Subject: Loading cell for lathes and mills

We supply automation to machine-tool builders, who sell it with their own machines. We need a machine-tending cell: a six-axis collaborative arm on a stand, with a magazine table. We expect to take 200 a year.

The arm must carry 30 kg, gripper and parts included. Typical work is steel blanks up to 130 mm in diameter and 110 mm long, 11.5 kg each. Gripped diameters run from 80 to 140 mm, without buying new gripper parts. The table should hold at least 28 parts, all within the arm's reach, with closed storage below. It may take up 1.7 x 0.95 m, doors shut. It must come away for cleaning and return to within 0.5 mm.

The chuck can lie 1.5 m from the arm's shoulder. We want 2 m/s at the hand and ±0.1 mm repeatability. The finished part must come out and the blank go in during one visit, with only 600 mm free between chuck and turret. The blank must be pushed against the chuck's stop with at least 60 N.

The arm works in coolant mist, so it needs IP54, and no loose lines that a machine door could catch. Its tool flange must follow ISO 9409-1-80-6-M8, since customers bring their own tools.

People will walk up to it without a fence. It must slow and stop for them, and ISO 10218-1 applies. An emergency stop or a power cut must neither let the arm sink nor drop a part.

We provide the controller in its own cabinet. It gives 48 V at up to 60 A for motion, separate 48 V supplies for logic and for safety, and 24 V. Air comes at 6 bar. The machine's clamp and door need an air line each, with its own pressure setting.

Our hoists limit the whole cell, without steel parts, to 400 kg.

**Design reasoning**

**What the arm has to hold up**

Payload and reach together set the arm. I make the upper arm 825 mm and the forearm 755 mm between axes, with 164 mm more to the last wrist axis. That is 1,744 mm from the shoulder, against the 1,500 asked. The hand's middle lies a further 210 mm out, square to those 164, so the wrist can put the load hypot(164, 210) = 266 mm from its first axis. The worst lever at the shoulder is then 825 + 755 + 266 = 1,846 mm.

The payload asks 30 x 9.81 x 1.846 = 543 N·m there. I estimate 370 N·m for the links, so about 915 in all. At the elbow it is 300 plus about 130, and at the first wrist 78 plus about 10.

**Where the arm stands**

Standing the arm on the table would save a column, but moving the table for cleaning would then move the arm too. I give the arm a column anchored to the floor. Its core is a 150 mm square tube with 8 mm walls. Under 915 N·m it tilts the hand by about 0.4 mm at full reach (ML/EI over 715 mm, times 1,846). A 100 mm tube with the same wall would give 1.4 mm.

The table's centre stands 1,326 mm from the column along one axis and 105 mm to the side. The farthest part is then 1,757 mm from the column's axis. With the wrist pointing down and the part lifted over its neighbours, the hand reaches about 1,768. Only some 10 mm is left, and a table 50 mm farther away would lose that corner cell.

**Six joints on one plan**

Every joint must be hollow, because nothing may hang outside, and free of play. One arcminute of backlash moves the hand 0.54 mm at 1,846 mm, which rules out an ordinary planetary gear. I use strain wave reducers, crossed roller bearings and frameless motors in three sizes, all bought. At 80 % efficiency:

- base and shoulder: 8.1 N·m x 160 x 0.8 = 1,037, rated 1,030 lasting and 1,380 peak;
- elbow: 5 x 120 x 0.8 = 480 lasting, 800 peak;
- wrists: 1.3 x 100 x 0.8 = 104, rated 100 lasting and 200 peak.

The shoulder has about 11 % in hand, the elbow 10 %, the first wrist 12 %. At 2 m/s the shoulder turns at 1.08 rad/s, so its peak torque takes 1,380 x 1.08 / 0.8 = 1.9 kW from a 2 kW motor.

Spring-applied brakes sit on the motor shafts. The shoulder's 10 N·m holds 1,600 at the output. An encoder reader between two magnetic rings compares motor with output, which gives position and a measure of torque.

Each drive is built and tried as a cartridge, then slid into its housing. Carriers, gear cases and flanges are turned aluminium; shafts and wire tubes are turned and ground 42CrMo4. Housings are A356, sand-cast round one core and milled. At 200 to 600 of a size each year, a pattern is reasonable, and a solid block would mostly become chips. Caps are moulded PC-ABS, with brass sleeves that take the screw load. Foam seals the caps. At each turning gap a rubber band presses an acetal ring onto the housing.

**Links and lines**

The upper tube is 144 mm in diameter with a 5 mm wall, the forearm 114.3 x 4, both 6061. They run 245 and 40 mm to the side of the base axis, so 76 mm stays free between them when the arm folds. At the peak torque the upper tube's bored end, 4 mm thick, sees 1.38 million N·mm / 59,900 mm³ = 23 MPa; tripled at a pin hole that is 70. The forearm's, 3.15 mm thick, sees 800,000 / 29,700 = 27 MPa at the elbow's peak, tripled 81. 6061-T6 bears about 95 in fatigue. The tubes are bonded to their spigots in a fixture, with pins as a lock.

A bus cable, plugged from board to board, and one unbroken 4 mm air tube run through all the joints. The large wire tubes have a 22 mm bore for the 9 mm cable, the wrists a 13 mm bore for one of 5 mm at most. Cable and air tube wind round each other as the joints turn. Travel is limited in software, without hard stops.

**One visit to the chuck**

A single gripper would need two visits. I put two bought three-jaw grippers back to back on a 24 mm bracket, so the last wrist swaps them with half a turn. The corner of a held blank swings at hypot(228, 65) = 237 mm, a circle of 474.

The fingers are long, 120 mm from guide to pad, and the jaw guide bears 100 N·m. At 6 bar they would load it with about 126, so a sealed limiter gives 4 bar: 700 N a finger and 84 N·m. Three pads at a friction of 0.15 hold 315 N, just enough for the blank at 2.7 g. A twofold margin leaves 1.4 g, gravity included, and the buyer's controller has to be set to that limit for loaded moves and stops. Five finger places, 8 mm apart, overlap within the 12 mm jaw stroke and cover 70 to 154 mm.

Three 8 mm cylinders behind each part push it home: 3 x 50 mm² x 0.6 MPa = 90 N, or 75 after their springs. The gripper valves are bistable and sit behind a check valve, so a power cut moves no jaw.

**A table that finds its place**

The table has 4 x 8 cells. A 12 mm plate top would need no bearers but weighs 113 kg. I use 3 mm steel, 28 kg, on a welded frame of 50 mm tube with cross bearers every 340 mm. Under 32 steel blanks, 3,700 N, it sags about 0.6 mm between them.

Two 28 mm pins drop into sockets on a floor strip. One socket is round; the other is a slot, because a welded frame won't hold the pins' spacing to a tenth. With 0.1 mm of play a side, the worst cell strays up to 0.18 mm either way, so two settings can differ by 0.36 mm.

A pallet truck lifts the table from either end. On a bare frame nothing would stop it sliding sideways, and past the middle bearer the forks would meet only the 2 mm floor sheet. So two steel angles, 60 x 40 x 5 mm, are welded under the bottom frame, 560 mm apart for forks 540 mm wide over all. Forks 1,150 mm long reach 400 past the table's middle, so it can't tip off their ends. Lengthways it lies on them as any pallet does.

Frame, doors, panels and covers are sawn, laser-cut and bent steel, which suits 200 a year without press tools.

**Air, stopping, assembly and service**

The column carries three regulators: one for the hand, two for the machine. Laser scanners on two opposite corners slow and then stop the arm under power; one alone wouldn't see behind the column. The stop button brakes with the motors first; then the safety supply opens, the gates lose voltage and the brakes close.

The column is welded, coated, anchored and fitted out. The base goes on top, and joints and tubes follow outward, each spigot held by radial screws under a band. The hand is piped and tried on the bench, then mounted with two screws, one air tube and one lead. For service, a cap opens each drive board, and a whole drive slides out of its housing.

**Check against the brief**

- Payload 30 kg: met by calculation, on estimated link masses. Two full blanks and a hand of about 7 kg use all of it, so whatever spring grippers, larger push cylinders and hose cover add must be saved elsewhere in the hand.
- Reach 1.5 m: met, 1,744 mm.
- 28 parts within reach: met, 32, with about 10 mm to spare at the far corner. Taller spring grippers may cost that cell, which leaves 31.
- Diameters 80 to 140: met, 70 to 154.
- Table 1.7 x 0.95 m: met, 1.50 x 0.82 m, or about 1.63 x 0.89 with scanners let into two corners like the column's, 70 mm proud of the panels. Closed storage: met.
- Table return 0.5 mm: met on play, 0.36 mm. Lifting it by the fork guides must be tried.
- Speed 2 m/s: met by calculation. Repeatability ±0.1 mm: to be tested.
- One visit within 600 mm: met, 474, and still 590 if each spring gripper is 60 mm taller. Push 60 N: missed. Of the 75 N, friction under a blank lying in the open chuck takes 0.15 x 113 = 17, which leaves 58 before the seals' own. A larger cylinder bore has to be worked out before release.
- Tool flange: met, six M8 on an 80 mm circle, with a 50 mm recess and an 8 mm dowel. No loose lines: met along the arm, missed at the hand, where short hoses and leads run in open loops. A light cover must enclose them, and can be shaped once the size of the spring grippers is known. Cable and air tube life under twist is to be tested.
- IP54: to be tested, for the arm only; column and table are open.
- ISO 10218-1: to be assessed. Slowing and stopping for people: missed round the table, whose cabinet hides the floor beyond it and along its ends from the column's scanners. Each installation must cover these too, so the cell needs one more scanner on each of the table's two far corners, with plugs in their leads, since the table comes away. Set like the column's, a scanner there has a leg behind it as little as 9 mm past its gland, and the lead's bend takes 16. Room for the leads and a place for the plugs have to be worked out.
- Holding the arm through a stop: met by the brakes, with 1,600 N·m against 915 at the shoulder, 720 against 430 at the elbow and 160 against 88 at the first wrist. Holding the part: missed, since trapped air leaks. The grippers must be a type whose springs keep the grip; force, guide load, height and weight have to be worked out, and from the force the limit on loaded moves anew. Their grip is then to be tested, above all in a power cut during a fast turn of the wrist, when its brake closes at once, and for how long it lasts without air. An open gripper of this type shuts by itself once its air has leaked away, and the manual warns of it.
- 48 V, 60 A: 2.9 kW, enough for the shoulder's 1.9 but not for every joint at its peak. It is met only if the buyer's controller plans moves within it, which has to be agreed. Two machine air lines: met.
- 400 kg: met, estimated at 352 with a set of plastic trial parts.

The model that follows still lacks the spring grippers, the larger push cylinders, the hose cover and the table's two scanners. All of these hold up its release.

design.py (build123d, millimetres) builds the pieces and their assembly, and ends with product, the parts list, where each made piece names the folder of its shop programs. Its other words: bodies: what moves as one, the first standing still; joins: how the copies of a body hold; joints: a tree, each at 0 in the pose drawn; stops: copies that meet at the end of a range; couples: gears, screws, belts and cables; cables: drawn only; order: each copy with the way it comes from, and how far; show: about six seconds of the product at work; stands: false if it is held, hung or bolted down; mounted: what a wall, door or bench holds; carries: the load of its use; yearly: how many are made in a year; spec: the ratings, loads, sizes and flows of such a product; drives: what moves each axis; tools: tool points with their payload. Part 1 of 4:

FILE: design.py
"""Machine-tending cell: a six-axis collaborative arm with a double gripper, its column and a magazine table."""

import functools
import math
from collections import defaultdict
from dataclasses import dataclass

from build123d import *


# ---------------------------------------------------------------- fasteners and fits
PITCH = {2.5: 0.45, 3: 0.5, 4: 0.7, 5: 0.8, 6: 1.0, 8: 1.25, 10: 1.5, 12: 1.75, 16: 1.5}  # M16 is the conduit thread M16 x 1.5
CLEAR = {3: 3.4, 4: 4.5, 5: 5.5, 6: 6.6, 8: 9, 10: 11, 12: 13.5, 16: 18}
HEAD = {3: 5.5, 4: 7, 5: 8.5, 6: 10, 8: 13, 10: 16, 12: 18, 16: 24}
KEY = {3: 2.5, 4: 3, 5: 4, 6: 5, 8: 6, 10: 8, 12: 10, 16: 14}
SUNK_HEAD = 2.24  # ISO 10642: head diameter over thread diameter
PILOT_PLAY = 0.02  # off the radius of a centring spigot
NECK_PLAY = 0.03  # the same in the bores of a housing and of the tool flange, H7/f7
BOND_GAP = 0.03  # off the radius of a turned seat that is bonded
TUBE_GAP = 0.08  # bond line in the bored end of a tube
BEARING_GRIP = 0.006  # on the radius of a bearing's seat, k5 or N6
TUBE_PLAY = 0.007  # off the radius of a wire tube, g6
DOWEL_PLAY = 0.1  # on the hole that slips over a dowel: the pilot beside it centres, and the dowel only clocks
LEAD = 0.5  # lead-in chamfer
EDGE_BREAK = 0.3  # on the laser-cut edges that a hand meets: milled on flat plates, brushed on sheet before it is bent. It isn't drawn
CLINCH_HOLE, RIVET_NUT, THIN_NUT, GLAND_THREAD, GROMMET_LIP = 5.4, (9, 14, 8), 6, 8, 1.5  # the rivet nut's hole, length and thread
# Screws in arm and gripper are of class 12.9, countersunk ones 10.9. They go in with thread locker, which also seals the holes against grease; the caps' screws go in dry, since it cracks PC-ABS.


# ---------------------------------------------------------------- joints
@dataclass(frozen=True)
class Motor:
    """Radial sizes of a motor and all behind it. Sizes named _r are radii. All of it is"""
    name: str
    stator_r: float
    rotor_r: float
    carrier_r: float
    magnet_seat_r: float
    magnet_inset: tuple  # from the stator's front end, and from the end of its winding
    bearing: tuple  # number, bore, outside, width
    tube_bearing: tuple  # the same, for the one between shaft and wire tube; the lip seal has its bore and outside
    seal: float
    tube_tip: float  # length of the wire tube's lead-in
    clip: tuple  # the rear bearing's retaining rings: thickness, radial width, their groove's depth, and the land behind it
    shaft_bore_r: float
    drive_r: float  # the shaft's two ends, with their flats
    flats: float
    tip_r: float
    tube_wall: float
    plate: float
    plate_screw: tuple
    brake_r: float
    brake: float
    brake_circle: float
    brake_screw: tuple
    ring_r: float
    ring_screw: tuple
    pillar: float
    pillar_circle: float
    board_r: float
    board_hole_r: float
    board_flat: float
    lead_r: float
    lead_d: float
    bus_d: float
    bus_socket: tuple  # length, width, height
    bus_mouth: float
    motor_socket: tuple
    socket_circle: float
    power_pins: tuple  # holes for the bus and for the motor
    bus_lane: tuple  # where the cable lies in the wire tube
    air_lane: tuple  # where the air tube does
    air_level: float  # its height over the board
    lean: float  # both lean back by so much before they bend out of the tube

    @property
    def wall_circle(self):
        return (self.stator_r + self.carrier_r) / 2

    @property
    def tube_r(self):
        return self.tube_bearing[1] / 2


ARM_MOTOR = Motor("Arm", stator_r=57.5, rotor_r=36.5, carrier_r=65.5, magnet_seat_r=24, magnet_inset=(3, 4), bearing=(6808, 40, 52, 7), tube_bearing=(6705, 25, 32, 4), seal=4, tube_tip=2.5,
                  clip=(1.2, 3, 0.8, 2), shaft_bore_r=15, drive_r=19, flats=35.5, tip_r=17.5, tube_wall=1.5, plate=9, plate_screw=(4, 16), brake_r=45, brake=20, brake_circle=39, brake_screw=(4, 30), ring_r=30,
                  ring_screw=(2.5, 8), pillar=40, pillar_circle=61.5, board_r=66, board_hole_r=16, board_flat=58, lead_r=51, lead_d=8, bus_d=9, bus_socket=(14, 20, 12), bus_mouth=28, motor_socket=(9, 18, 12),
                  socket_circle=52, power_pins=(4.5, 3.5), bus_lane=(3.5, -1), air_lane=(2.5, 8), air_level=9, lean=0)
# The wrists' air gap is 52 across and 20 long: their lasting 1.3 N m ask 15 kPa of it, which a shut housing cools.
WRIST_MOTOR = Motor("Wrist", stator_r=37.5, rotor_r=26, carrier_r=43.5, magnet_seat_r=17, magnet_inset=(0, 5), bearing=(6806, 30, 42, 7), tube_bearing=(6702, 15, 21, 4), seal=3, tube_tip=1.5,
                    clip=(0.6, 2, 0.5, 1.1), shaft_bore_r=9, drive_r=14, flats=26, tip_r=12.5, tube_wall=1, plate=6, plate_screw=(3, 12), brake_r=28, brake=14, brake_circle=24.5, brake_screw=(3, 20), ring_r=19,
                    ring_screw=(2.5, 5), pillar=28, pillar_circle=38, board_r=42.5, board_hole_r=11, board_flat=36, lead_r=31.5, lead_d=3, bus_d=5, bus_socket=(9, 13, 8), bus_mouth=18, motor_socket=(5, 11, 7),
                    socket_circle=33, power_pins=(2.5, 1.6), bus_lane=(1, -2), air_lane=(2, 3.5), air_level=8, lean=1.5)


@dataclass(frozen=True)
class Size:
    """One size of joint. Its axis is z, from the housing's output face toward the cap; the side boss points along x."""
    name: str
    motor: Motor
    r: float
    length: float
    side_z: float
    side: float
    rim: float
    cap_edge: float
    cap_recess_r: float
    cap_step: float
    cap_wall: float
    cap_screw: tuple
    cap_circle: float
    band: float
    wall: float
    cap_pillars: tuple
    cap_sleeve: float
    flange_r: float
    neck_bore_r: float
    count: int
    neck_count: int
    neck_screw: tuple
    neck_slits: int
    case_screw: tuple
    case_flange: float
    seat_ring: float
    dowel: float
    bearing: tuple  # bore, outside, width
    split_r: float
    inner_circle: float
    inner_screw: tuple  # thread, length, depth of the counterbore
    gear_size: int
    ratio: int
    spline_r: float
    spline: float
    cup_r: float
    cup: float
    spigot_r: float
    stack_circle: float
    stack_screw: tuple
    boss_circle: float
    boss_screw: tuple
    boss_count: int
    boss_bore_r: float
    seal_cord: float
    web: float
    stator: float
    watts: int
    brake: tuple  # its name, and N m at the motor
    rating: tuple  # lasting and peak N m, degrees a second
    grams: dict

    @property
    def neck_r(self):
        return self.r - self.band

    @property
    def bearing_end(self):
        return RUN_GAP + self.bearing[2]

    @property
    def boss(self):
        """The cup's floor is as thick as its screws reach."""
        return self.boss_screw[1] + self.boss_screw[2] - NECK - self.bearing_end

    @property
    def spline_end(self):
        return self.bearing_end + self.cup

    @property
    def spline_start(self):
        return self.spline_end - self.spline

    @property
    def web_end(self):
        return self.spline_end + self.web

    @property
    def carrier_end(self):
        return self.web_end + STATOR_STEP + self.stator + SPIGOT + 1

    @property
    def seat(self):
        return self.bearing_end + self.case_flange

    @property
    def case_circle(self):
        return (self.flange_r + self.r - LIP) / 2

    @property
    def dowel_circle(self):
        return (self.flange_r + self.neck_bore_r) / 2

    @property
    def cap_floor(self):
        return self.rim - 4

    @property
    def board_z(self):
        return self.carrier_end + self.motor.plate + self.motor.pillar


NECK, RUN_GAP, NECK_SHOULDER = 18, 1, 10  # each output flange sits in the next link's neck, under a band
LIP, SPIGOT, STATOR_STEP, DOWEL_LENGTH, BOARD, READER = 3, 3, 2, 12, 1.6, 1.6
RING, RING_LIP, RING_SCREW_WAYS, WAVE_SPRING, LUG_CLEAR = 4, 1, (60, 180), 1, 2.5
READING_GAP, RING_FLOAT = 0.9, 0.8  # the output ring is set on a feeler gauge, and has so much room to slide on its tube
TUBE_TIP_ANGLE, CLIP_PLAY, CLIP_HUB = 25, 0.1, 5
CASE_CORD, CASE_GLAND = 1, (0.8, 1.5)  # the O-rings round the reducer's three pilots, and their glands' depth and length
NECK_SLIT = (5, 16)  # width and depth
PILOT_NOTCH = 6
SPREADER_R, SPREADER_WIDTH, SPREADER_SCREWS, SPREADER_SCREW = 80, 79, (12, 73), (5, 65)
SPREADER_STEPS = ((20, 5.5), (47, 16), (67, 55))  # shelf, root and leg: where each begins, from the joint's axis, and its height
FILLER, SEAT_PAD = 1, (50, 10, 1.5)  # the gap filler's thickness; width, thickness and stock of the housing's pad for the spreader
AIR_FAN = 25  # the air tube passes the bus socket at this angle
BRANCH_WAY, BRANCH_MOUTH = 225, 24  # the wrists' fused socket on the elbow's board
RIM_SLANT, CAP_DRAFT, LUG, SPOT_FACE = 24, 1, 18, 1.5
FOAM, FOAM_GAP = 3, 2  # closed-cell EPDM, free and fitted
BAND_STRETCH, BAND_SQUEEZE, SLIDE_RING, SLIDE_PLAY = 0.02, 0.8, 2, 0.2
BOSS_INSET = 0.5  # the side boss is this much slimmer than the barrel
SIGNAL_SOCKET, SIGNAL_D = (4, 9, 6), 1.5
MOTOR_WAY, BRAKE_WAY, ENCODER_WAY = 180, 155, 205  # where the leads pass round the brake

# Ratings are the lesser of the gear's limit and motor x ratio x 0.8. Lasting and peak, the motors give 8.1 and 10.8, 5 and 8.4, 1.3 and 2.5 N m.
# The size 50 gear bears 1096 N m on average and 1534 at its peak. Each brake holds 1.5 times its joint's static load; an emergency stop stays under the gear's peak.
LARGE = Size("Large", ARM_MOTOR, r=98, length=241, side_z=116, side=111, rim=217, cap_edge=24, cap_recess_r=64, cap_step=4, cap_wall=3, cap_screw=(4, 10), cap_circle=87, band=2.5,
             wall=5, cap_pillars=(20, 75), cap_sleeve=6, flange_r=85.5, neck_bore_r=70, count=16, neck_count=24, neck_screw=(6, 25), neck_slits=0, case_screw=(5, 20), case_flange=8, seat_ring=19, dowel=6,
             bearing=(86, 170, 24), split_r=62, inner_circle=51, inner_screw=(6, 20, 9), gear_size=50, ratio=160, spline_r=85, spline=29, cup_r=64.5, cup=64, spigot_r=68,
             stack_circle=75, stack_screw=(8, 90, 12), boss_circle=30, boss_screw=(12, 40, 15), boss_count=8, boss_bore_r=20, seal_cord=2, web=16, stator=58, watts=2000, brake=("Arm", 10),
             rating=(1030, 1380, 120), grams=dict(outer=1650, inner=1000, spline=1750, cup=650, generator=800, stator=1850, rotor=570))
MEDIUM = Size("Medium", ARM_MOTOR, r=87, length=222, side_z=112, side=112, rim=201, cap_edge=20, cap_recess_r=57, cap_step=4, cap_wall=3, cap_screw=(4, 10), cap_circle=77, band=2.5,
              wall=5, cap_pillars=(20, 75), cap_sleeve=6, flange_r=73, neck_bore_r=60, count=12, neck_count=24, neck_screw=(6, 25), neck_slits=0, case_screw=(6, 20), case_flange=8, seat_ring=19, dowel=6,
              bearing=(70, 137, 20), split_r=51, inner_circle=42.5, inner_screw=(6, 20, 9), gear_size=40, ratio=120, spline_r=67.5, spline=25, cup_r=52, cup=53, spigot_r=55,
              stack_circle=60, stack_screw=(6, 70, 13), boss_circle=25, boss_screw=(10, 40, 11), boss_count=8, boss_bore_r=17, seal_cord=2, web=18, stator=39, watts=1200, brake=("Elbow", 6),
              rating=(480, 800, 150), grams=dict(outer=900, inner=550, spline=950, cup=330, generator=420, stator=1150, rotor=350))
SMALL = Size("Small", WRIST_MOTOR, r=57, length=148, side_z=74, side=72, rim=132.5, cap_edge=14.5, cap_recess_r=35, cap_step=2, cap_wall=2.5, cap_screw=(3, 8), cap_circle=49, band=6,
             wall=4, cap_pillars=(12, 50), cap_sleeve=4.5, flange_r=44, neck_bore_r=35, count=8, neck_count=16, neck_screw=(5, 16), neck_slits=8, case_screw=(4, 12), case_flange=5, seat_ring=13, dowel=4,
             bearing=(42, 87, 15), split_r=31, inner_circle=26, inner_screw=(4, 20, 8), gear_size=25, ratio=100, spline_r=42.5, spline=16, cup_r=32, cup=37, spigot_r=34,
             stack_circle=38, stack_screw=(4, 50, 9), boss_circle=15, boss_screw=(6, 35, 7), boss_count=8, boss_bore_r=10, seal_cord=1.5, web=13, stator=25, watts=400, brake=("Wrist", 1.6),
             rating=(100, 200, 180), grams=dict(outer=290, inner=170, spline=240, cup=80, generator=100, stator=300, rotor=185))

# ---------------------------------------------------------------- links and pose
UPPER_ARM, FOREARM = 825, 755
UPPER_TUBE_R, UPPER_TUBE_WALL, FORE_TUBE_R, FORE_TUBE_WALL = 72, 5, 114.3 / 2, 4  # an extrusion of its own, and 4 inch pipe
TUBE_SEAT, TUBE_LAP = 5, 40
UPPER_BORE_R, FORE_BORE_R, TUBE_PINS, TUBE_PIN, TUBE_PIN_HOLE, TUBE_PIN_AT = 68, 54, 4, 6, 6.3, 22  # the tubes' bored ends, and the pins that lock them
BEND_REACH, BEND_DROP = 112, 93
BASE_R, BASE_FLANGE, BASE_HEIGHT, BASE_CIRCLE, BASE_RIB, BASE_WALL = 125, 12, 61, 112, 14, 9
BASE_CABLE_Z, BASE_CABLE_HOLE = 20, 14
BLOCK_FROM, BLOCK_TO, BLOCK_WIDTH, BLOCK_HEIGHT, BLOCK_SCREWS = 100.5, 155, 50, 45, (140, 15)
POSE = dict(base=-68, shoulder=17, elbow=-82, wrist1=-47, wrist2=-97, wrist3=-22.5)
ELBOW_RANGE, JOINT_RANGE, PAYLOAD = 168, 360, 30

# ---------------------------------------------------------------- tool flange and gripper
TOOL_FACE, TOOL_NOSE_R, LIGHT_RING, TOOL_ROOM_R, TOOL_ROOM, TOOL_BORE_R = 50, 50, 3, 30, 32, 10
ISO_CIRCLE, ISO_RECESS_R, ISO_RECESS, ISO_DOWEL = 40, 25, 6, 8  # ISO 9409-1-80-6-M8
TOOL_BOARD_R, TOOL_BOARD_CIRCLE, TOOL_BOARD_SLOT, TOOL_PILLAR = 28.5, 24, (0, 7, 14), 5
TOOL_SOCKET_AT, RING_SOCKET_AT, RING_LEAD_Z = -3.2, -23, -21.5
TOOL_LEAD_AT, TOOL_LEAD_D, TOOL_SEAL, TOOL_SEAL_LIP, AIR_D = (TOOL_SOCKET_AT, -3), 4, 9, 0.6, 4
COLLAR_R, COLLAR_LOBE_R, CONDUIT_AT, CONDUIT_R, CONDUIT_LENGTH = 62, 22, 74, 14, 62  # the stub stops short of the wrist, so that it can turn
SADDLE_GAP, SADDLE_SCREWS, SADDLE_SEAT, SADDLE_NOTCH, SADDLE_SCREW = 1, 18, 5, 6, (3, 12)  # the lobe's outer half is a saddle that clamps the conduit
ADAPTER_R, ADAPTER = 58, 12
TONGUE, TONGUE_LENGTH, TONGUE_SCREWS, TONGUE_DOWELS = 14, 24, 26, 12  # the whole hand lies on the adapter's tongue, on two dowels and under two M8
TAIL_WAY, TAIL_GROOVE = -60, (14, 9)  # air tube and valve lead come out through a groove in the adapter
GRIPPER_AT = 136  # from the wrist's output face to the gripper's axis
BRACKET_R, BRACKET_FLATS, BRACKET, BRACKET_ROOT = 68, 49, 24, 72
HUB_R, HUB_TOP, HUB_PILOT_R, HUB_CIRCLE, ARM_R, ARM_WIDTH, ARM_TOP = 47, 48, 15, 42, 68, 34, 68
JAW_FROM, JAW_TO, JAW_WIDTH, JAW_BOTTOM, JAW_TOP, JAW_TOOTH, JAW_STROKE = 26, 68, 16, 56, 70, 3, 12
# For these long fingers the valve terminal lets 4 bar through: that is 47 J, and after the guides' friction 700 N at each finger's pad.
# The pad stands 120 over the guide: 84 N m of the 100 that a jaw may take. Three pads hold a steel blank of 11.7 kg at 2.7 g.
JAW_FORCE = 700
JAW_RESERVE = 4  # stroke that is left when the fingers meet the part; play and bending take 1 of it
JAW_OPEN = JAW_STROKE - JAW_RESERVE
RAIL_FROM, RAIL_TO, RAIL_WIDTH, RAIL_TOP, RAIL_SCREWS = 26, 120, 14, 95, (33, 45)
RAIL_PITCH, RAIL_PLACES = 8, 5  # a finger's places lie closer than the jaw's stroke, so it takes every diameter from 70 to 154
FINGER_HEEL, FINGER_LEVELS, FITTED_BOLT = 54, (77, 88), (6, 20, 9.5)  # ISO 7379: shoulder f9 in holes H7, its length, and that of its M5 thread
FINGER_TOE = FINGER_HEEL + 3 * RAIL_PITCH
FINGER_TIP, CHEEK, PAD, PAD_PINS = 188, 4, (10, 15), ((43, 177), (43, 184))
PAD_PIN = 3  # two spring pins are all that holds a pad between its cheeks
PUSHER_CIRCLE, PUSHER_WAY, PUSHER_FROM, PUSHER_TO, PUSHER_STROKE, STAR_Z, STAR = 58, 72, -30, 62, 50, 74, 3
PUSHER_PITCH, FITTING, FITTING_ARM, FITTING_TILT = 1, 12, 16, 20  # the barrels' thread; a push-in fitting's height, and a tee's arm and how far it is swivelled outward
PORT_Z, PORT_WAYS, SENSOR_Z, SENSOR_WAY, SENSOR = 30, (105, 135), 17, 120, 10
VALVE, VALVE_SCREWS, VALVE_COLUMNS, VALVE_ROWS = (25, 64, 34), (54, 22), (54, 67), (18, 29, 40)
PART_R, PART_HEIGHT, PART_FLANGE, PART_NECK_R, PART_HEAD_R, PART_HEAD, PART_BORE_R, PART_HELD = 65, 112, 30, 38, 40, 32, 15, 228

# ---------------------------------------------------------------- column
COLUMN, COLUMN_CORNER, COLUMN_HEIGHT, COLUMN_TURN = 260, 30, 770, 45
FOOT, TOP_PLATE, LIGHT, HEAD_PLATE, COVER, COVER_INSET, SEAM = 15, 20, 8, 12, 1.5, 2, 0.6
HEAD_TOP = COLUMN_HEIGHT - TOP_PLATE - LIGHT
COVER_FACE = COLUMN / 2 - COVER_INSET
CORE, CORE_WALL, SPACER, TOP_BOLTS, ANCHORS, COLUMN_BORE = 150, 8, 200, 48, 98, 40
TOP_PIN, TOP_PIN_AT = 12, 88  # two spring pins through top plate, spacer and head plate take the slewing torque: 9 kN each at 1600 N m
DIFFUSER = LIGHT - FOAM_GAP
GUSSET, GUSSET_AT, STAY, STAY_WIDTH, STAY_HEIGHT = (45, 90, 8), 56, 4, 84, 30
STAY_LEVELS, STAY_SCREWS = (48, 715), 28
OUTLET_FLANGE, INLET_R, FITTING_GAP = (36, 40, 8, 18), 21, 0.75  # the flange's width, height, corner and thickness
GAUGE_LEVELS, GAUGE_AT, GAUGE_R, KNOB_AT, KNOB_DROP, PANEL = (505, 568.5, 632), 59, 21, 19, 13, 2
WINDOW = (84, 475, 663, 20)  # width from the seam, bottom, top, corner
SHELF_LEVELS, SHELF, SHELF_REACH, SHELF_WIDTH = (139, 297), 5, 250, 114
SCANNER_BACK, SCANNER_FRONT, SCANNER_WIDTH, SCANNER_LEVELS, SCANNER_SCREWS = 138, 244, 84, (36, 86, 136, 148), (190, 225)
SERVICE_Z, TERMINAL_Z, CORE_HOLE_Z, CORE_HOLE = 260, 400, 430, 24
SERVICE_WINDOW = (80, 150, 290, 15)  # width, bottom, top, corner: a hand reaches shut-off knob and filter bowl from behind the column
SCANNER_LEAD_AT, SCANNER_LEAD_Z, STRIP_LEAD_AT, STRIP_LEAD_HOLE = 22, 200, (SPACER / 2 + 3.5, -20), 7

# ---------------------------------------------------------------- table
TABLE_AT = (-1326, -105)
TABLE_LENGTH, TABLE_WIDTH, TABLE_CORNER = 1500, 810, 50
RIM_BOTTOM, RIM_TOP, RIM, DECK_TOP, DECK, GRID = 708, 778, 3, 773, 3, 3
SKIRT_BOTTOM, SKIRT_INSET, SKIRT, SKIRT_FLANGE, PAN = 110, 5, 2, 22, 2
TUBE, TUBE_WALL, LEG_X, LEG_Y, LEG_BOTTOM, LEG_PLATE = 50, 3, 338, 680, 45, 12
CELLS, CELL_PITCH, GRID_BAR, GRID_TABS, GRID_TAB = (4, 8), (188, 181), 12, (-560, 0, 560), (14, 200)
HINGE_Y, HINGE_OUT, HINGE_LEVELS, HINGE_HEIGHT, HINGE_LEAF, HINGE_SCREWS, DOOR_GAP = 645, 6, (146, 668), 44, 24, (15, 13), 1.5
NUT_PLATE, CATCH_PLATE, CATCH = (44, 20, 4), (64, 80, 8), (30, 20)
GRIP = (36, 98, 145, 638, 684)  # inner edge, outer edge below and above, bottom, top
FORK_ROOM, FORK_GUIDE = 560, (60, 40, 5, 1400)  # for a pallet truck's forks, 540 over all; the angle's width, height, thickness and length
STRIP_WIDTH, STRIP_LENGTH, STRIP, SOCKET_SIZE, SOCKET, PIN_R = 56, 1430, 6, (54, 66), 20, 14
SOCKET_CONE, PIN_CONE = 7, 4  # together they find a table that is set down 11 aside
SOCKET_SLOT = 6  # the far pin has so much room along the strip, for the tolerance of the welded frame
FRAME_TOP = DECK_TOP - DECK
SKIRT_X, SKIRT_Y = TABLE_WIDTH / 2 - SKIRT_INSET, TABLE_LENGTH / 2 - SKIRT_INSET
PAN_Z = SKIRT_BOTTOM + SKIRT


# ================================================================ features
@dataclass(frozen=True)
class Holes:
    """Like holes. Each spot stands in a hole's mouth, with its z pointing out of the piece."""
    spots: list
    d: float
    depth: float
    kind: str = "clear"  # clear, tapped or reamed
    through: bool = True
    head: tuple = ()  # counterbore: diameter, depth
    sink: float = 0  # countersink diameter
    fine: float = 0  # the pitch of a fine thread

    @property
    def pitch(self):
        return self.fine or PITCH[self.d]

    @property
    def seats(self):
        """Where the screws' heads bear; for a countersunk screw, its top."""
        drop = self.head[1] if self.head else (self.sink - SUNK_HEAD * next(m for m in CLEAR if CLEAR[m] == self.d)) / 2 if self.sink else 0
        return [spot * Pos(0, 0, -drop) for spot in self.spots]


DOWN, SIDEWAYS = Rot(180, 0, 0), Rot(0, 90, 0)


def polar(r, angle, z=0):
    return Vector(r * math.cos(math.radians(angle)), r * math.sin(math.radians(angle)), z)


def circle_of(count, r, z, start=0, face=Location()):
    return [Rot(0, 0, start + 360 * k / count) * Pos(r, 0, z) * face for k in range(count)]


def square_of(x, y, z, face=Location()):
    return [Pos(i * x, j * y, z) * face for i, j in ((1, 1), (-1, 1), (-1, -1), (1, -1))]


def cleared(spots, m, depth, head=0):
    return Holes(spots, CLEAR[m], depth, head=(HEAD[m] + 1, head) if head else ())


def sunk(spots, m, depth, below=0.1):
    return Holes(spots, CLEAR[m], depth, sink=SUNK_HEAD * m + 2 * below)


def tapped(spots, m, depth, through=False):
    return Holes(spots, m, depth, "tapped", through)


def clinched(spots, depth):
    """For M4 clinch nuts, which stand on the side of the spots."""
    return Holes(spots, CLINCH_HOLE, depth)


def doweled(spots, d):
    return Holes(spots, d, DOWEL_LENGTH / 2 + 0.5, "reamed", False)


def broken(profile):
    """The corners of a profile; a third number on a corner chamfers it by so much."""
    corners = []
    for k, (r, z, *edge) in enumerate(profile):
        for other in (profile[k - 1], profile[(k + 1) % len(profile)]) if edge else ():
            share = edge[0] / math.dist((r, z), other[:2])
            corners.append((r + (other[0] - r) * share, z + (other[1] - z) * share))
        if not edge:
            corners.append((r, z))
    return corners


def spin(profile, at=Location(), mode=Mode.ADD):
    """Revolves a profile of (radius, z) corners about the z axis of a place."""
    frame = Plane(at)
    with BuildSketch(Plane(frame.origin, frame.x_dir, -frame.y_dir)) as section:
        Polygon(*broken(profile), align=None)
    revolve(section.sketch, Axis(frame.origin, frame.z_dir), mode=mode)


def sleeve(inner, outer, start, end, edge=0):
    corner = (edge,) if edge else ()
    return [(inner, start, *corner[:bool(inner)]), (outer, start, *corner), (outer, end, *corner), (inner, end, *corner[:bool(inner)])]


def drill(*patterns):
    for h in patterns:
        r, bottom = h.d / 2, -h.depth
        mouth = [(h.head[0] / 2, 0), (h.head[0] / 2, -h.head[1]), (r, -h.head[1])] if h.head else [(h.sink / 2, 0), (r, r - h.sink / 2)] if h.sink else [(r, 0)]
        floor = [(0, bottom)]
        if h.kind == "tapped" and not h.through:
            core, run_out = (h.d - h.pitch) / 2, bottom - 2.5 * h.pitch
            floor = [(core, bottom), (core, run_out), (0, run_out)]
        with BuildPart(mode=Mode.PRIVATE) as cutter:
            spin([(0, 0), *mouth, (r, bottom), *floor], Rot(0, 0, 45))
        with Locations(*h.spots):
            add(cutter.part, mode=Mode.SUBTRACT)


def turned(profile, holes=()):
    with BuildPart() as piece:
        spin(profile)
        drill(*holes)
    return piece.part


def block(x, y, z, corner=0, mode=Mode.ADD):
    """A prism between the given limits, with rounded upright edges."""
    with BuildSketch(Plane.XY.offset(z[0])) as outline:
        with Locations((sum(x) / 2, sum(y) / 2)):
            RectangleRounded(x[1] - x[0], y[1] - y[0], corner) if corner else Rectangle(x[1] - x[0], y[1] - y[0])
    extrude(outline.sketch, z[1] - z[0], mode=mode)


def about(size):
    return -size / 2, size / 2


def plate(width, length, corner, thickness, holes=()):
    with BuildPart() as piece:
        block(about(width), about(length), (0, thickness), corner)
        drill(*holes)
    return piece.part


def threads(*patterns):
    """The tapped holes of a bought part."""
    return [{"male": False, "d": h.d, "pitch": h.pitch, "from": list(spot.position), "to": list((spot * Pos(0, 0, -h.depth)).position)}
            for h in patterns if h.kind == "tapped" for spot in h.spots]


def stud(m, start, end, fine=0):
    return [{"male": True, "d": m, "pitch": fine or PITCH[m], "from": [0, 0, start], "to": [0, 0, end]}]


# ================================================================ standard parts
def socket_screw(profile, top, key, depth):
    with BuildPart() as piece:
        spin(profile)
        with BuildSketch(Plane.XY.offset(top)):
            RegularPolygon(key / 2, 6, major_radius=False)
        extrude(amount=-depth, mode=Mode.SUBTRACT)
    return piece.part


def shank(m, length):
    return [(0, -length), (m / 2, -length, min(0.12 * m, 0.6))]


def make_cap_screw(m, length):
    return socket_screw([*shank(m, length), (m / 2, 0), (HEAD[m] / 2, 0), (HEAD[m] / 2, m, m / 12), (0, m)], m, KEY[m], 0.55 * m)


def make_sunk_screw(m, length):
    head = SUNK_HEAD * m / 2
    return socket_screw([*shank(m, length), (m / 2, m / 2 - head), (head, 0), (0, 0)], 0, 0.65 * m, 0.4 * m)


def make_button_screw(m, length):
    return socket_screw([*shank(m, length), (m / 2, 0), (0.95 * m, 0), (0.95 * m, 0.1 * m), (0.75 * m, 0.35 * m), (0.4 * m, 0.55 * m), (0, 0.55 * m)], 0.55 * m, 0.62 * m, 0.33 * m)


def make_set_screw(m, length):
    return socket_screw([*shank(m, length), (m / 2, 0), (0, 0)], 0, m / 2, m / 2)


def make_fitted_bolt():
    """ISO 7379"""
    d, shoulder, thread = FITTED_BOLT
    r = d / 2 - 0.01
    return socket_screw([*shank(5, shoulder + thread), (2.5, -shoulder), (r, -shoulder, 0.2), (r, 0), (5, 0), (5, 4.5, 0.4), (0, 4.5)], 4.5, 3, 2.5)


def on_hexagon(flats, height, bore, profile=()):
    with BuildPart() as piece:
        with BuildSketch():
            RegularPolygon(flats / 2, 6, major_radius=False)
            Circle(bore / 2, mode=Mode.SUBTRACT)
        extrude(amount=height)
        if profile:
            spin(profile)
    return piece.part


def make_lock_nut():
    """ISO 7040 M5"""
    return on_hexagon(8, 4.7, 5, [(2.5, 4.7), (3.75, 4.7), (3.2, 6.2), (2.5, 6.2)])


def make_thin_nut():
    """ISO 4035 M12, coarse or fine"""
    return on_hexagon(18, THIN_NUT, 12)


def make_clinch_nut():
    return turned([(2, -0.9), (CLINCH_HOLE / 2, -0.9), (CLINCH_HOLE / 2, 0), (3.95, 0), (3.95, 2), (2, 2)])


def make_rivet_nut():
    """Flush type, M6. The bulge that setting raises behind the wall is left out"""
    r, length, thread = RIVET_NUT[0] / 2 + 0.02, *RIVET_NUT[1:]
    return turned([(3.1, 0), (r, 0), (r, -length, LEAD), (3, -length), (3, thread - length), (3.1, thread - length)])


def make_gland():
    """M12 x 1.5"""
    return on_hexagon(15, 3.5, 5.2, [(2.6, -GLAND_THREAD), (6, -GLAND_THREAD), (6, 5.5), (8.35, 5.5), (8.35, 17), (6, 22), (2.6, 22)])


def make_grommet(hole, bore, length):
    """Rubber, 3 % over its hole; its lip stands on z = 0."""
    shank, lip = 1.03 * hole / 2, hole / 2 + 0.8
    return turned([(bore / 2, -length), (shank, -length, 0.3), (shank, 0), (lip, 0), (lip, GROMMET_LIP), (bore / 2, GROMMET_LIP)])


def make_dowel(d, length):
    return turned(sleeve(0, d / 2, 0, length, d / 10))


def pillar_holes(m, length):
    return [Holes([Pos(0, 0, length)], m, min(2.5 * m, length - 0.5), "tapped")]


def make_pillar(m, length):
    """Hexagon spacer, male below and female above."""
    with BuildPart() as piece:
        with BuildSketch():
            RegularPolygon(HEAD[m] / 2, 6, major_radius=False)
        extrude(amount=length)
        spin([*shank(m, 2 * m), (m / 2, 0), (0, 0)])
        drill(*pillar_holes(m, length))
    return piece.part


def make_bearing_ring(bearing, outer):
    """The balls are drawn as a ridge on the inner ring, in the outer ring's groove"""
    _, bore, outside, width = bearing
    high, middle = (outside - bore) / 2, width / 2
    r = bore / 2 + 0.4 * high + 0.04 * outer
    track = [(r, 0), (r, middle - 0.3 * high), (r + 0.3 * high, middle), (r, middle + 0.3 * high), (r, width)]
    return turned(track + ([(outside / 2, width, 0.3), (outside / 2, 0, 0.3)] if outer else [(bore / 2, width), (bore / 2, 0)]))


def make_wave_spring(m):
    """Its waves are drawn as a flat ring of the fitted height; free, it is 2 higher"""
    r = m.bearing[2] / 2
    return turned(sleeve(r - 3, r - 0.3, 0, WAVE_SPRING))


def make_clip(m, outer=False):
    """Spiral retaining ring, as it lies in its groove beside the rear bearing. Its two turns are drawn as one"""
    thickness, width, depth, _ = m.clip
    root = m.bearing[2] / 2 + depth - width if outer else m.bearing[1] / 2 - depth
    return turned(sleeve(root, root + width, 0, thickness))


def make_cap_sleeve(s):
    """Knurled compression limiter: the cap's screw clamps this, and only keeps the plastic captive."""
    return turned(sleeve(CLEAR[s.cap_screw[0]] / 2, s.cap_sleeve / 2 + 0.02, 0, s.cap_wall))


def make_lip_seal(m):
    """Keeps the reducer's grease out of the hollow shaft. Its lip is drawn as it lies on the wire tube."""
    r, lip = m.tube_bearing[2] / 2 + 0.02, m.tube_r
    return turned([(lip, 0.3), (lip + 0.8, 0.3), (lip + 1.3, m.seal - 1), (r - 1, m.seal - 1), (r - 1, 0), (r, 0), (r, m.seal, 0.3), (lip + 0.8, m.seal), (lip, 1)])


def seal_groove_r(s):
    return s.bearing[0] / 2 - 0.8 * s.seal_cord


def seal_bore(s):
    return round(2 * seal_groove_r(s) - 0.4)


def make_o_ring(bore, cord):
    with BuildPart() as piece:
        Torus((bore + cord) / 2, cord / 2)
    return piece.part


def make_hub_seal(s):
    return make_o_ring(seal_bore(s), s.seal_cord)


def make_case_seal(s):
    return make_o_ring(2 * s.spigot_r, CASE_CORD)


# ================================================================ necks: how each link takes the flange before it
def side_place(s):
    """Where the joint that sits in a housing's side boss has its origin."""
    return Plane((s.side + NECK, 0, s.side_z), (0, 0, 1), (1, 0, 0)).location


def neck_bore(s, through=NECK_SHOULDER):
    return [(0, 0), (s.flange_r + LEAD + RUN_GAP, 0), (s.flange_r, -RUN_GAP - LEAD), (s.flange_r, -NECK), (s.neck_bore_r, -NECK), (s.neck_bore_r, -NECK - through), (0, -NECK - through)]


def neck_room(s, stock, past):
    """The same bore as it is cast."""
    end = -NECK - NECK_SHOULDER - 1
    return [(0, past), (s.flange_r - stock, past), (s.flange_r - stock, stock - NECK, *[stock] * bool(stock)), (s.neck_bore_r, stock - NECK), (s.neck_bore_r, end), (0, end)]


def neck_holes(s, at=Location()):
    radial = circle_of(s.neck_count, s.neck_r, -(NECK + RUN_GAP) / 2, 180 / s.neck_count, SIDEWAYS)
    return [sunk([at * spot for spot in radial], s.neck_screw[0], s.neck_r - s.flange_r + 0.5, below=0.3), doweled([at * Pos(s.dowel_circle, 0, -NECK)], s.dowel + DOWEL_PLAY)]


def slit_neck(s, at=Location()):
    """The wrists' necks are slit into tongues, which the screws draw onto the spigot."""
    width, depth = NECK_SLIT
    for spot in circle_of(s.neck_slits, (s.flange_r + s.neck_r) / 2, -RUN_GAP - depth):
        with BuildSketch(Plane(at * spot)) as slit:
            Rectangle(s.neck_r - s.flange_r + 2, width)
        extrude(slit.sketch, depth + RUN_GAP, mode=Mode.SUBTRACT)


def spigot_holes(s):
    m, length = s.neck_screw
    radial = circle_of(s.neck_count, s.flange_r, -(NECK + RUN_GAP) / 2, 180 / s.neck_count, SIDEWAYS)
    return [tapped(radial, m, length - (s.neck_r - s.flange_r) + 1.5 * PITCH[m] + 0.5), doweled([Pos(s.dowel_circle, 0, -NECK) * DOWN], s.dowel)]


def band_profile(s, seam=True):
    """With its free bore and length. At a seam it presses the slide ring on, at a collar it fills the groove. Its stretch is drawn into the neck"""
    return sleeve(round(s.neck_r * (1 - BAND_STRETCH), 1), s.r, -NECK, BAND_SQUEEZE - SLIDE_RING * seam)


def make_band(s):
    return turned(band_profile(s))


def make_collar_band(s):
    return turned(band_profile(s, False))


def make_slide_ring(s):
    """Shuts the turning gap: it stays with the band, and slides on the housing's milled end face. It is"""
    return turned(sleeve(s.neck_r + SLIDE_PLAY, s.r, 0, SLIDE_RING))


# ================================================================ housings and caps
def rim_plane(s, lift=0):
    """The slanted seam between housing and cap, highest at the side boss."""
    slant = math.radians(RIM_SLANT)
    return Plane((0, 0, s.rim - s.r * math.tan(slant)), (math.cos(slant), 0, math.sin(slant)), (-math.sin(slant), 0, math.cos(slant))).offset(lift)


def cap_spots(s, z, near, out=0):
    """The two cap screws next to the side boss, or the two far ones."""
    return [Rot(0, 0, way * (45 if near else 135)) * Pos(s.cap_circle + out, 0, z) for way in (1, -1)]


def lug_tops(s):
    return [(s.cap_floor - length + SPOT_FACE, near) for length, near in zip(s.cap_pillars, (True, False))]


def spreader_seat(s):
    return s.board_z - FILLER - SPREADER_STEPS[-1][1]


def spreader_spots(z):
    return [Pos(way * SPREADER_SCREWS[0], SPREADER_SCREWS[1], z) for way in (1, -1)]


def spreader_threads(s):
    m, length = SPREADER_SCREW
    return tapped(spreader_spots(spreader_seat(s)), m, length - SPREADER_STEPS[-1][1], True)


def housing_outside(s, past=0):
    with BuildPart() as body:
        spin(sleeve(0, s.r, -past, s.length + past))
        spin(sleeve(0, s.r - BOSS_INSET, -s.side - NECK, -NECK + past), side_place(s))
    return body.part


def housing_room(s, stock=0, past=1):
    """What the core leaves free, with stock on the seats. It is"""
    inner, ring_end, eased = s.r - s.wall, s.seat + s.seat_ring, [stock] * bool(stock)
    with BuildPart() as room:
        spin(sleeve(0, inner - BOSS_INSET, -s.side - NECK, -NECK - NECK_SHOULDER, 3), side_place(s))
        block((-s.r, 2 * s.r), (-s.r, s.r), (0, ring_end + 1), mode=Mode.SUBTRACT)
        spin([(0, -past), (s.r - LIP - stock, -past), (s.r - LIP - stock, s.seat - stock, *eased), (s.flange_r - stock, s.seat - stock), (s.flange_r - stock, ring_end),
              (inner, ring_end + 4, 2.5), (inner, s.length + past), (0, s.length + past)])
        spin(neck_room(s, stock, past), side_place(s))
        lug = s.r - s.cap_circle - 1.5
        for top, near in lug_tops(s):  # the raw lugs stay clear of the drive that slides past them
            for spot in cap_spots(s, top, near, max(s.motor.board_r + LUG_CLEAR + lug - s.cap_circle, 0)):
                spin(sleeve(0, lug, -LUG, 0), spot, Mode.SUBTRACT)
        if s.motor is ARM_MOTOR:  # so does the pad for the heat spreader
            width, thickness, raw = SEAT_PAD
            block(about(width), (s.motor.board_r + LUG_CLEAR, s.r), (spreader_seat(s) - thickness, spreader_seat(s) + raw), 3, Mode.SUBTRACT)
    return room.part


def housing_holes(s):
    m = s.cap_screw[0]
    lugs = [spot for top, near in lug_tops(s) for spot in cap_spots(s, top, near)]
    return [tapped(circle_of(s.count, s.case_circle, s.seat, 180 / s.count, DOWN), s.case_screw[0], s.case_screw[1] - s.case_flange + 1.5),
            doweled([Pos(-s.case_circle, 0, s.seat) * DOWN], s.dowel),
            Holes(lugs, m, SPOT_FACE + 2 * m + 1, "tapped", False, (HEAD[m] + 1.5, SPOT_FACE)),
            *neck_holes(s, side_place(s))]


def make_housing(s):
    with BuildPart() as piece:
        add(housing_outside(s))
        spin(sleeve(0, s.neck_r, -NECK, -RUN_GAP), side_place(s))
        split(bisect_by=rim_plane(s), keep=Keep.BOTTOM)
        add(housing_room(s), mode=Mode.SUBTRACT)
        spin(neck_bore(s), side_place(s), Mode.SUBTRACT)
        spin([(0, s.seat - 1), (s.flange_r + LEAD + 1, s.seat - 1), (s.flange_r - 1, s.seat + LEAD + 1), (0, s.seat + LEAD + 1)], mode=Mode.SUBTRACT)
        slit_neck(s, side_place(s))
        drill(*housing_holes(s))
        if s.motor is ARM_MOTOR:
            with BuildSketch(Plane.XY.offset(spreader_seat(s))) as seat:
                Circle(SPREADER_R + 0.5)
                split(bisect_by=Plane.XZ.offset(-s.motor.board_r), keep=Keep.BOTTOM)
            extrude(seat.sketch, SEAT_PAD[2], mode=Mode.SUBTRACT)
            drill(spreader_threads(s))
    return piece.part


def cap_dome(s, inset=0, past=0):
    """The cap's outside, or with an inset its room: a drafted drum with a round edge and a recessed face.
    The recess is blended with half a wall in the inside corners, and with one wall more opposite them."""
    low = s.rim - 2 * s.r * math.tan(math.radians(RIM_SLANT)) - 2 - past
    top, slope = s.length - inset, math.tan(math.radians(CAP_DRAFT))
    r, recess = s.r + 0.3 - inset + past * slope, s.cap_recess_r + inset * 0.4
    with BuildPart() as dome:
        with BuildSketch(Plane.XZ) as section:
            Polygon((0, low), (r, low), (r - (top - low) * slope, top), (recess, top), (recess - 1.2 * s.cap_step, top - s.cap_step), (0, top - s.cap_step), align=None)
            brow, edge = section.vertices().group_by(Axis.Y)[-1].sort_by(Axis.X)
            foot = section.vertices().group_by(Axis.Y)[-2].sort_by(Axis.X)[-1]
            for corner, radius in ((edge, s.cap_edge - inset), (brow, 1.5 * s.cap_wall - inset), (foot, 0.5 * s.cap_wall + inset)):
                fillet(section.vertices().sort_by_distance(corner)[0], radius)
        revolve(axis=Axis.Z)
    return dome.part


def cap_screw_spots(s, z):
    return cap_spots(s, z, True) + cap_spots(s, z, False)


def cap_bosses(s):
    r = HEAD[s.cap_screw[0]] / 2 + s.cap_wall + 0.3
    with BuildPart() as bosses:
        for spot in cap_screw_spots(s, s.cap_floor):
            spin([(0, 0), (r, 0), (r + 0.6, s.length - s.cap_floor), (0, s.length - s.cap_floor)], spot)
        add(cap_dome(s, s.cap_wall / 2), mode=Mode.INTERSECT)
    return bosses.part


def cap_wells(s):
    """The four screw wells."""
    m, high = s.cap_screw[0], s.length - s.cap_floor
    with BuildPart() as wells:
        for spot in cap_screw_spots(s, s.cap_floor):
            spin([(0, 0), (s.cap_sleeve / 2, 0), (s.cap_sleeve / 2, s.cap_wall), (HEAD[m] / 2 + 0.25, s.cap_wall), (HEAD[m] / 2 + 0.25 + high / 57, high), (0, high)], spot)
    return wells.part


def make_cap(s):
    with BuildPart() as piece:
        add(cap_dome(s))
        add(cap_dome(s, s.cap_wall, 1), mode=Mode.SUBTRACT)
        add(cap_bosses(s))
        add(cap_wells(s), mode=Mode.SUBTRACT)
        split(bisect_by=rim_plane(s, FOAM_GAP), keep=Keep.TOP)
    return piece.part


def make_gasket(s):
    """Foam seal under the cap's rim. Its 1 mm of squeeze takes up all that lugs, pillars, cap and rim can stray together (0.65)"""
    stretch = 1 / math.cos(math.radians(RIM_SLANT))
    with BuildPart() as piece:
        with BuildSketch():
            Ellipse((s.r - 0.3) * stretch, s.r - 0.3)
            Ellipse((s.r - s.wall + 0.2) * stretch, s.r - s.wall + 0.2, mode=Mode.SUBTRACT)
        extrude(amount=FOAM)
    return piece.part


# ================================================================ the drive inside each housing
def stack_spots(s, z, face=DOWN):
    return circle_of(s.count, s.stack_circle, z, 0, face)


def inner_spots(s, z):
    return circle_of(s.count, s.inner_circle, z, 0, DOWN)


def boss_spots(s, z):
    return circle_of(s.boss_count, s.boss_circle, z, 180 / s.boss_count, DOWN)


def seal_z(s):
    return RUN_GAP + s.bearing[2] / 2


def seal_groove(s):
    return seal_z(s) - 0.67 * s.seal_cord, seal_z(s) + 0.67 * s.seal_cord


def output_flange_profile(s):
    m, hub, (start, end) = s.motor, s.bearing[0] / 2 - PILOT_PLAY, seal_groove(s)
    way, rim, pilot = m.tube_r - m.tube_wall, s.flange_r - NECK_PLAY, s.boss_bore_r - PILOT_PLAY
    return [(way, -NECK, 1), (rim, -NECK, LEAD), (rim, -RUN_GAP, LEAD), (s.split_r - 1, -RUN_GAP), (s.split_r - 1, RUN_GAP), (hub, RUN_GAP),
            (hub, start), (seal_groove_r(s), start), (seal_groove_r(s), end), (hub, end),
            (hub, s.bearing_end, LEAD), (pilot, s.bearing_end), (pilot, s.bearing_end + SPIGOT, LEAD), (m.tube_r + BOND_GAP, s.bearing_end + SPIGOT, LEAD), (m.tube_r + BOND_GAP, 0), (way, 0)]


def output_flange_holes(s):
    m, _, sunk_by = s.boss_screw
    return [cleared(inner_spots(s, -NECK), s.inner_screw[0], NECK + RUN_GAP, s.inner_screw[2]),
            Holes(boss_spots(s, -NECK), CLEAR[m], NECK + s.bearing_end, head=(HEAD[m] + 0.5, sunk_by)), *spigot_holes(s)]


def make_output_flange(s):
    return turned(output_flange_profile(s), output_flange_holes(s))


def encoder_levels(m):
    """Motor ring, reader and output ring, from the end of the motor carrier."""
    back = m.plate + m.brake
    return back + 1, back + RING + 2, back + RING + 2 + READER + READING_GAP


def tube_past_ring(m):
    """How far the wire tube goes on from the output ring's reading face."""
    return RING - LEAD + m.tube_tip


def wire_tube_length(s):
    return s.carrier_end + encoder_levels(s.motor)[2] + tube_past_ring(s.motor)


def wire_tube_profile(s):
    m, end = s.motor, wire_tube_length(s)
    inner, outer = m.tube_r - m.tube_wall, m.tube_r - TUBE_PLAY
    return [(inner, 0), (outer, 0), (outer, end - m.tube_tip), (outer - m.tube_tip * math.tan(math.radians(TUBE_TIP_ANGLE)), end), (inner, end)]


def make_wire_tube(s):
    """Hardened to 50 HRC and ground g6. Its tip opens the seal's lip, and then finds the bearing in the motor shaft."""
    return turned(wire_tube_profile(s))


def outer_race_holes(s):
    return [Holes(stack_spots(s, RUN_GAP), CLEAR[s.stack_screw[0]], s.bearing[2], head=(HEAD[s.stack_screw[0]] + 0.6, s.stack_screw[2]))]


def make_outer_race(s):
    """The bearing is the gear maker's, drilled to the circular spline's bolt circle. Its rollers and lips are left out"""
    inner, outer, pilot, end = s.split_r + 0.25, s.bearing[1] / 2, s.spigot_r - PILOT_PLAY, s.bearing_end
    return turned([(inner, RUN_GAP), (outer, RUN_GAP, 0.3), (outer, end, 0.3), (pilot, end), (pilot, end + SPIGOT, 0.3), (s.cup_r + 0.5, end + SPIGOT), (s.cup_r + 0.5, end), (inner, end)], outer_race_holes(s))


def inner_race_holes(s):
    return [tapped(inner_spots(s, RUN_GAP), s.inner_screw[0], s.bearing[2], True)]


def make_inner_race(s):
    return turned(sleeve(s.bearing[0] / 2, s.split_r, RUN_GAP, s.bearing_end, LEAD), inner_race_holes(s))

def case_gland(s, mouth, inward):
    """The step for an O-ring in the mouth of a pilot's bore, from the bore to the face."""
    depth, length = CASE_GLAND
    return [(s.spigot_r, mouth + inward * length), (s.spigot_r + depth, mouth + inward * length), (s.spigot_r + depth, mouth, 0.3)]


def case_seal_levels(s):
    """In the carrier, and in the gear case's two ends."""
    middle = CASE_GLAND[1] / 2
    return s.spline_end + middle, s.spline_start - middle, s.bearing_end + middle


def gear_case_profile(s):
    outer, pilot = s.r - LIP - 0.3, s.flange_r - NECK_PLAY
    return [*case_gland(s, s.bearing_end, 1), (outer, s.bearing_end, LEAD), (outer, s.seat, LEAD), (pilot, s.seat), (pilot, s.spline_start, 1), *case_gland(s, s.spline_start, -1)[::-1]]


def gear_case_holes(s):
    return [cleared(circle_of(s.count, s.case_circle, s.bearing_end, 180 / s.count, DOWN), s.case_screw[0], s.case_flange),
            cleared(stack_spots(s, s.bearing_end), s.stack_screw[0], s.spline_start - s.bearing_end),
            Holes([Pos(-s.case_circle, 0, s.bearing_end) * DOWN], s.dowel + DOWEL_PLAY, s.case_flange)]


def make_gear_case(s):
    return turned(gear_case_profile(s), gear_case_holes(s))


def make_circular_spline(s):
    inner, pilot, front, back = s.cup_r + 0.3, s.spigot_r - PILOT_PLAY, s.spline_start, s.spline_end
    profile = [(inner, front - SPIGOT), (pilot, front - SPIGOT, 0.3), (pilot, front), (s.spline_r, front, LEAD), (s.spline_r, back, LEAD), (pilot, back), (pilot, back + SPIGOT, 0.3), (inner, back + SPIGOT)]
    return turned(profile, [cleared(stack_spots(s, front), s.stack_screw[0], s.spline)])


def flexspline_holes(s):
    return [tapped(boss_spots(s, s.bearing_end), s.boss_screw[0], s.boss, True)]


def make_flexspline(s):
    front, boss, skin = s.bearing_end, s.bearing[0] / 2, 0.8
    return turned([(s.boss_bore_r, front, 0.3), (boss, front), (boss, front + 4), (s.cup_r, front + 4), (s.cup_r, s.spline_end), (s.cup_r - skin, s.spline_end),
                   (s.cup_r - skin, front + 4 + skin), (boss, front + 4 + skin), (boss, front + s.boss), (s.boss_bore_r, front + s.boss)], flexspline_holes(s))


def flatted_bore(m, start, end):
    with BuildSketch(Plane.XY.offset(start)) as bore:
        Circle(m.drive_r)
        Rectangle(m.flats, 3 * m.drive_r, mode=Mode.INTERSECT)
    extrude(bore.sketch, end - start, mode=Mode.SUBTRACT)


def generator_span(s):
    return s.spline_start + 2, s.spline_end - 1


def make_wave_generator(s):
    (front, back), hub, rim = generator_span(s), s.motor.drive_r + 4, s.cup_r - 1
    with BuildPart() as piece:
        spin([(0, front), (rim, front, LEAD), (rim, back, LEAD), (0.75 * rim, back), (0.75 * rim, front + 4), (hub, front + 4), (hub, back), (0, back)])
        flatted_bore(s.motor, front, back)
    return piece.part


def motor_carrier_profile(s):
    m, front, end = s.motor, s.spline_end, s.carrier_end
    seat, recess, floor = m.bearing[2] / 2, s.spline_end + SPIGOT + 0.5, s.web_end - m.bearing[3] - WAVE_SPRING
    flange = [(s.spline_r, front, LEAD), (s.spline_r, s.web_end, LEAD), (m.carrier_r, s.web_end)] if s.spline_r > m.carrier_r else [(m.carrier_r, front, LEAD)]
    return [(seat - 3, recess), (s.spigot_r, recess), *case_gland(s, front, 1), *flange, (m.carrier_r, end, LEAD),
            (m.stator_r, end, LEAD), (m.stator_r, s.web_end + STATOR_STEP), (m.stator_r - 2, s.web_end + STATOR_STEP), (m.stator_r - 2, s.web_end),
            (seat, s.web_end, LEAD), (seat, floor), (seat - 3, floor)]


def motor_carrier_holes(s):
    m, (thread, length, head) = s.motor, s.stack_screw
    outside = s.stack_circle - thread / 2 > m.carrier_r
    grip = RUN_GAP + head + length - s.spline_end
    return [tapped(stack_spots(s, s.spline_end), thread, s.web if outside else grip + 1.5, outside),
            tapped(circle_of(4, m.wall_circle, s.carrier_end), m.plate_screw[0], m.plate_screw[1] - m.plate + 1.5)]


def make_motor_carrier(s):
    return turned(motor_carrier_profile(s), motor_carrier_holes(s))


def make_stator(s):
    m, front = s.motor, s.web_end + STATOR_STEP
    outer, bore, turns = m.stator_r - BOND_GAP, m.rotor_r + 0.5, front + s.stator - 5
    return turned([(bore, front), (outer, front, 0.3), (outer, turns), (outer - 2.5, turns), (outer - 2.5, front + s.stator, 1), (bore + 1, front + s.stator, 1), (bore + 1, turns), (bore, turns)])


def magnet_span(s):
    front, (first, last) = s.web_end + STATOR_STEP, s.motor.magnet_inset
    return front + first, front + s.stator - last


def make_rotor(s):
    return turned(sleeve(s.motor.magnet_seat_r, s.motor.rotor_r, *magnet_span(s), 0.3))


def shaft_flats(s):
    """The lengths that carry flats: under the wave generator and under the brake disc."""
    m = s.motor
    return generator_span(s), (s.carrier_end + m.plate, s.carrier_end + encoder_levels(m)[0])


def tube_bearing_z(s):
    """In the shaft's rear end, in front of the encoder ring's set screws."""
    return shaft_flats(s)[1][1] - s.motor.tube_bearing[3]


def shaft_groove(s):
    """For the ring behind the rear bearing: the seat's radius, the root's, and from where to where."""
    m = s.motor
    start = s.carrier_end - SPIGOT + m.bearing[3]
    return m.bearing[1] / 2 + BEARING_GRIP, m.bearing[1] / 2 - m.clip[2], start, start + m.clip[0] + CLIP_PLAY


def motor_shaft_profile(s, grooved=True):
    m, ((front, _), (_, tip)), magnets = s.motor, shaft_flats(s), magnet_span(s)[0]
    drive, seat, collar, core = m.drive_r - BOND_GAP, m.bearing[1] / 2 + BEARING_GRIP, m.bearing[1] / 2 + 1.4, m.magnet_seat_r - BOND_GAP
    first, second, width, mouth = s.web_end, s.carrier_end - SPIGOT, m.bearing[3], m.tube_bearing[2] / 2 - BEARING_GRIP
    _, root, start, end = shaft_groove(s)
    groove, shoulder = [(seat, start), (root, start), (root, end), (seat, end)] * grooved, min(first + 2, magnets - 1)
    return [(m.shaft_bore_r, front + m.seal), (mouth, front + m.seal), (mouth, front, 0.3), (drive, front, LEAD), (drive, first - width - 1), (seat, first - width - 1, 0.3), (seat, first), (collar, first), (collar, shoulder),
            (core + 1.2, shoulder), (core + 1.2, magnets), (core, magnets), (core, second - 2, 0.3), (collar, second - 2), (collar, second), (seat, second), *groove,
            (seat, end + m.clip[3], 0.3), (drive, end + m.clip[3]), (drive, tip, 0.3), (m.tip_r - PILOT_PLAY, tip), (m.tip_r - PILOT_PLAY, tip + RING, 0.3),
            (mouth, tip + RING, 0.3), (mouth, tube_bearing_z(s)), (m.shaft_bore_r, tube_bearing_z(s))]


def make_motor_shaft(s):
    m = s.motor
    with BuildPart() as piece:
        spin(motor_shaft_profile(s))
        for span in shaft_flats(s):
            for way in (1, -1):
                block(sorted((way * (m.flats / 2 - BOND_GAP), way * (m.drive_r + 1))), about(3 * m.drive_r), span, mode=Mode.SUBTRACT)
    return piece.part


def plate_groove(m):
    """For the ring in front of the rear bearing: the bore's radius, the root's, and from where to where."""
    return m.bearing[2] / 2, m.bearing[2] / 2 + m.clip[2], -SPIGOT - m.clip[0] - CLIP_PLAY, -SPIGOT


def brake_plate_profile(m, grooved=True):
    """The large gears pull the shaft with up to 550 N, so a hub carries a second ring. In the wrists, 160 N leave 0.2 MPa on the outer ring's glue."""
    (seat, root, start, end), pilot, floor = plate_groove(m), m.stator_r - PILOT_PLAY, m.bearing[3] - SPIGOT
    groove, front = [(seat, end), (root, end), (root, start), (seat, start)] * grooved, start - m.clip[3]
    mouth = [*groove, (seat, front, LEAD), (seat + CLIP_HUB, front, LEAD), (seat + CLIP_HUB, -SPIGOT)] if m is ARM_MOTOR else [(seat, -SPIGOT, LEAD)]
    return [*mouth, (pilot, -SPIGOT, LEAD), (pilot, 0), (m.carrier_r, 0, 0.3), (m.carrier_r, m.plate, 0.3), (seat - 2, m.plate), (seat - 2, floor), (seat, floor)]


def board_spots(m, z):
    return circle_of(4, m.pillar_circle, z, 45)


def brake_plate_holes(m):
    return [cleared(circle_of(4, m.wall_circle, m.plate), m.plate_screw[0], m.plate),
            tapped(board_spots(m, m.plate), 3, m.plate, True),
            tapped(circle_of(3, m.brake_circle, m.plate), m.brake_screw[0], m.plate + SPIGOT, True),
            Holes(circle_of(1, m.lead_r, m.plate, MOTOR_WAY), m.lead_d + 2, m.plate + SPIGOT)]


def pilot_notches(m):
    """Where the pillars stand over the pilot's rim, notches let their threads run out on a flat."""
    return board_spots(m, -SPIGOT) if m.pillar_circle - PILOT_NOTCH / 2 < m.stator_r else []


def make_brake_plate(m):
    with BuildPart() as piece:
        spin(brake_plate_profile(m))
        for spot in pilot_notches(m):
            spin(sleeve(0, PILOT_NOTCH / 2, 0, SPIGOT), spot, Mode.SUBTRACT)
        drill(*brake_plate_holes(m))
    return piece.part


def make_lead_grommet(m):
    way = brake_plate_holes(m)[-1]
    return make_grommet(way.d, m.lead_d + 0.2, way.depth)


def reader_spots(m, z):
    return circle_of(3, m.brake_circle, z, 60)


def brake_holes(m):
    return [cleared(circle_of(3, m.brake_circle, m.brake), m.brake_screw[0], m.brake), Holes(reader_spots(m, m.brake), 3, 7, "tapped")]


def make_brake(m):
    bore, room = m.drive_r + 1.8, m.brake_circle - 3
    return turned([(bore, 0), (m.brake_r, 0, 0.3), (m.brake_r, m.brake, LEAD), (bore, m.brake), (bore, 5.2), (room, 5.2), (room, 1.8), (bore, 1.8)], brake_holes(m))


def make_brake_disc(m):
    hub, rim = m.drive_r + 1.5, m.brake_circle - 3.5
    with BuildPart() as piece:
        spin([(0, 0), (hub, 0), (hub, 2), (rim, 2), (rim, 5), (hub, 5), (hub, 10), (0, 10)])
        flatted_bore(m, 0, 10)
    return piece.part


def ring_holes(m, bore):
    """Two set screws hold an encoder ring, so that reader, brake and output flange come off for service."""
    return [Holes([Rot(0, 0, way) * Pos(m.ring_r, 0, RING / 2) * SIDEWAYS for way in RING_SCREW_WAYS], m.ring_screw[0], m.ring_r - bore + 0.3, "tapped")]


def make_motor_ring(m):
    return turned(sleeve(m.tip_r, m.ring_r, 0, RING, 0.3), ring_holes(m, m.tip_r))


def make_output_ring(m):
    """It slides on the wire tube, and is clamped while a feeler gauge lies between it and the reader. Its lip stands free of the tube's end, and only guards the cables."""
    r, way, under = m.tube_r + 0.01, m.tube_r - m.tube_wall, tube_past_ring(m) + RING_FLOAT
    return turned([(r, 0, 0.3), (m.ring_r, 0, 0.3), (m.ring_r, RING, 0.3), (r + 2, RING), (r + 2, under + RING_LIP), (way, under + RING_LIP, 0.7), (way, under), (r, under)], ring_holes(m, m.tube_r))


def make_reader(m):
    return turned(sleeve(m.tube_r + 2, m.brake_r, 0, READER), [cleared(reader_spots(m, READER), 3, READER)])


def power_pins(m):
    """The heavy pins of a bus socket and of the motor socket, as x, y and hole."""
    bus, motor = m.power_pins
    return [(0, k * 0.3 * m.bus_socket[1], bus) for k in (-1, 1)], [(0, k * m.motor_socket[1] / 3, motor) for k in (-1, 0, 1)]
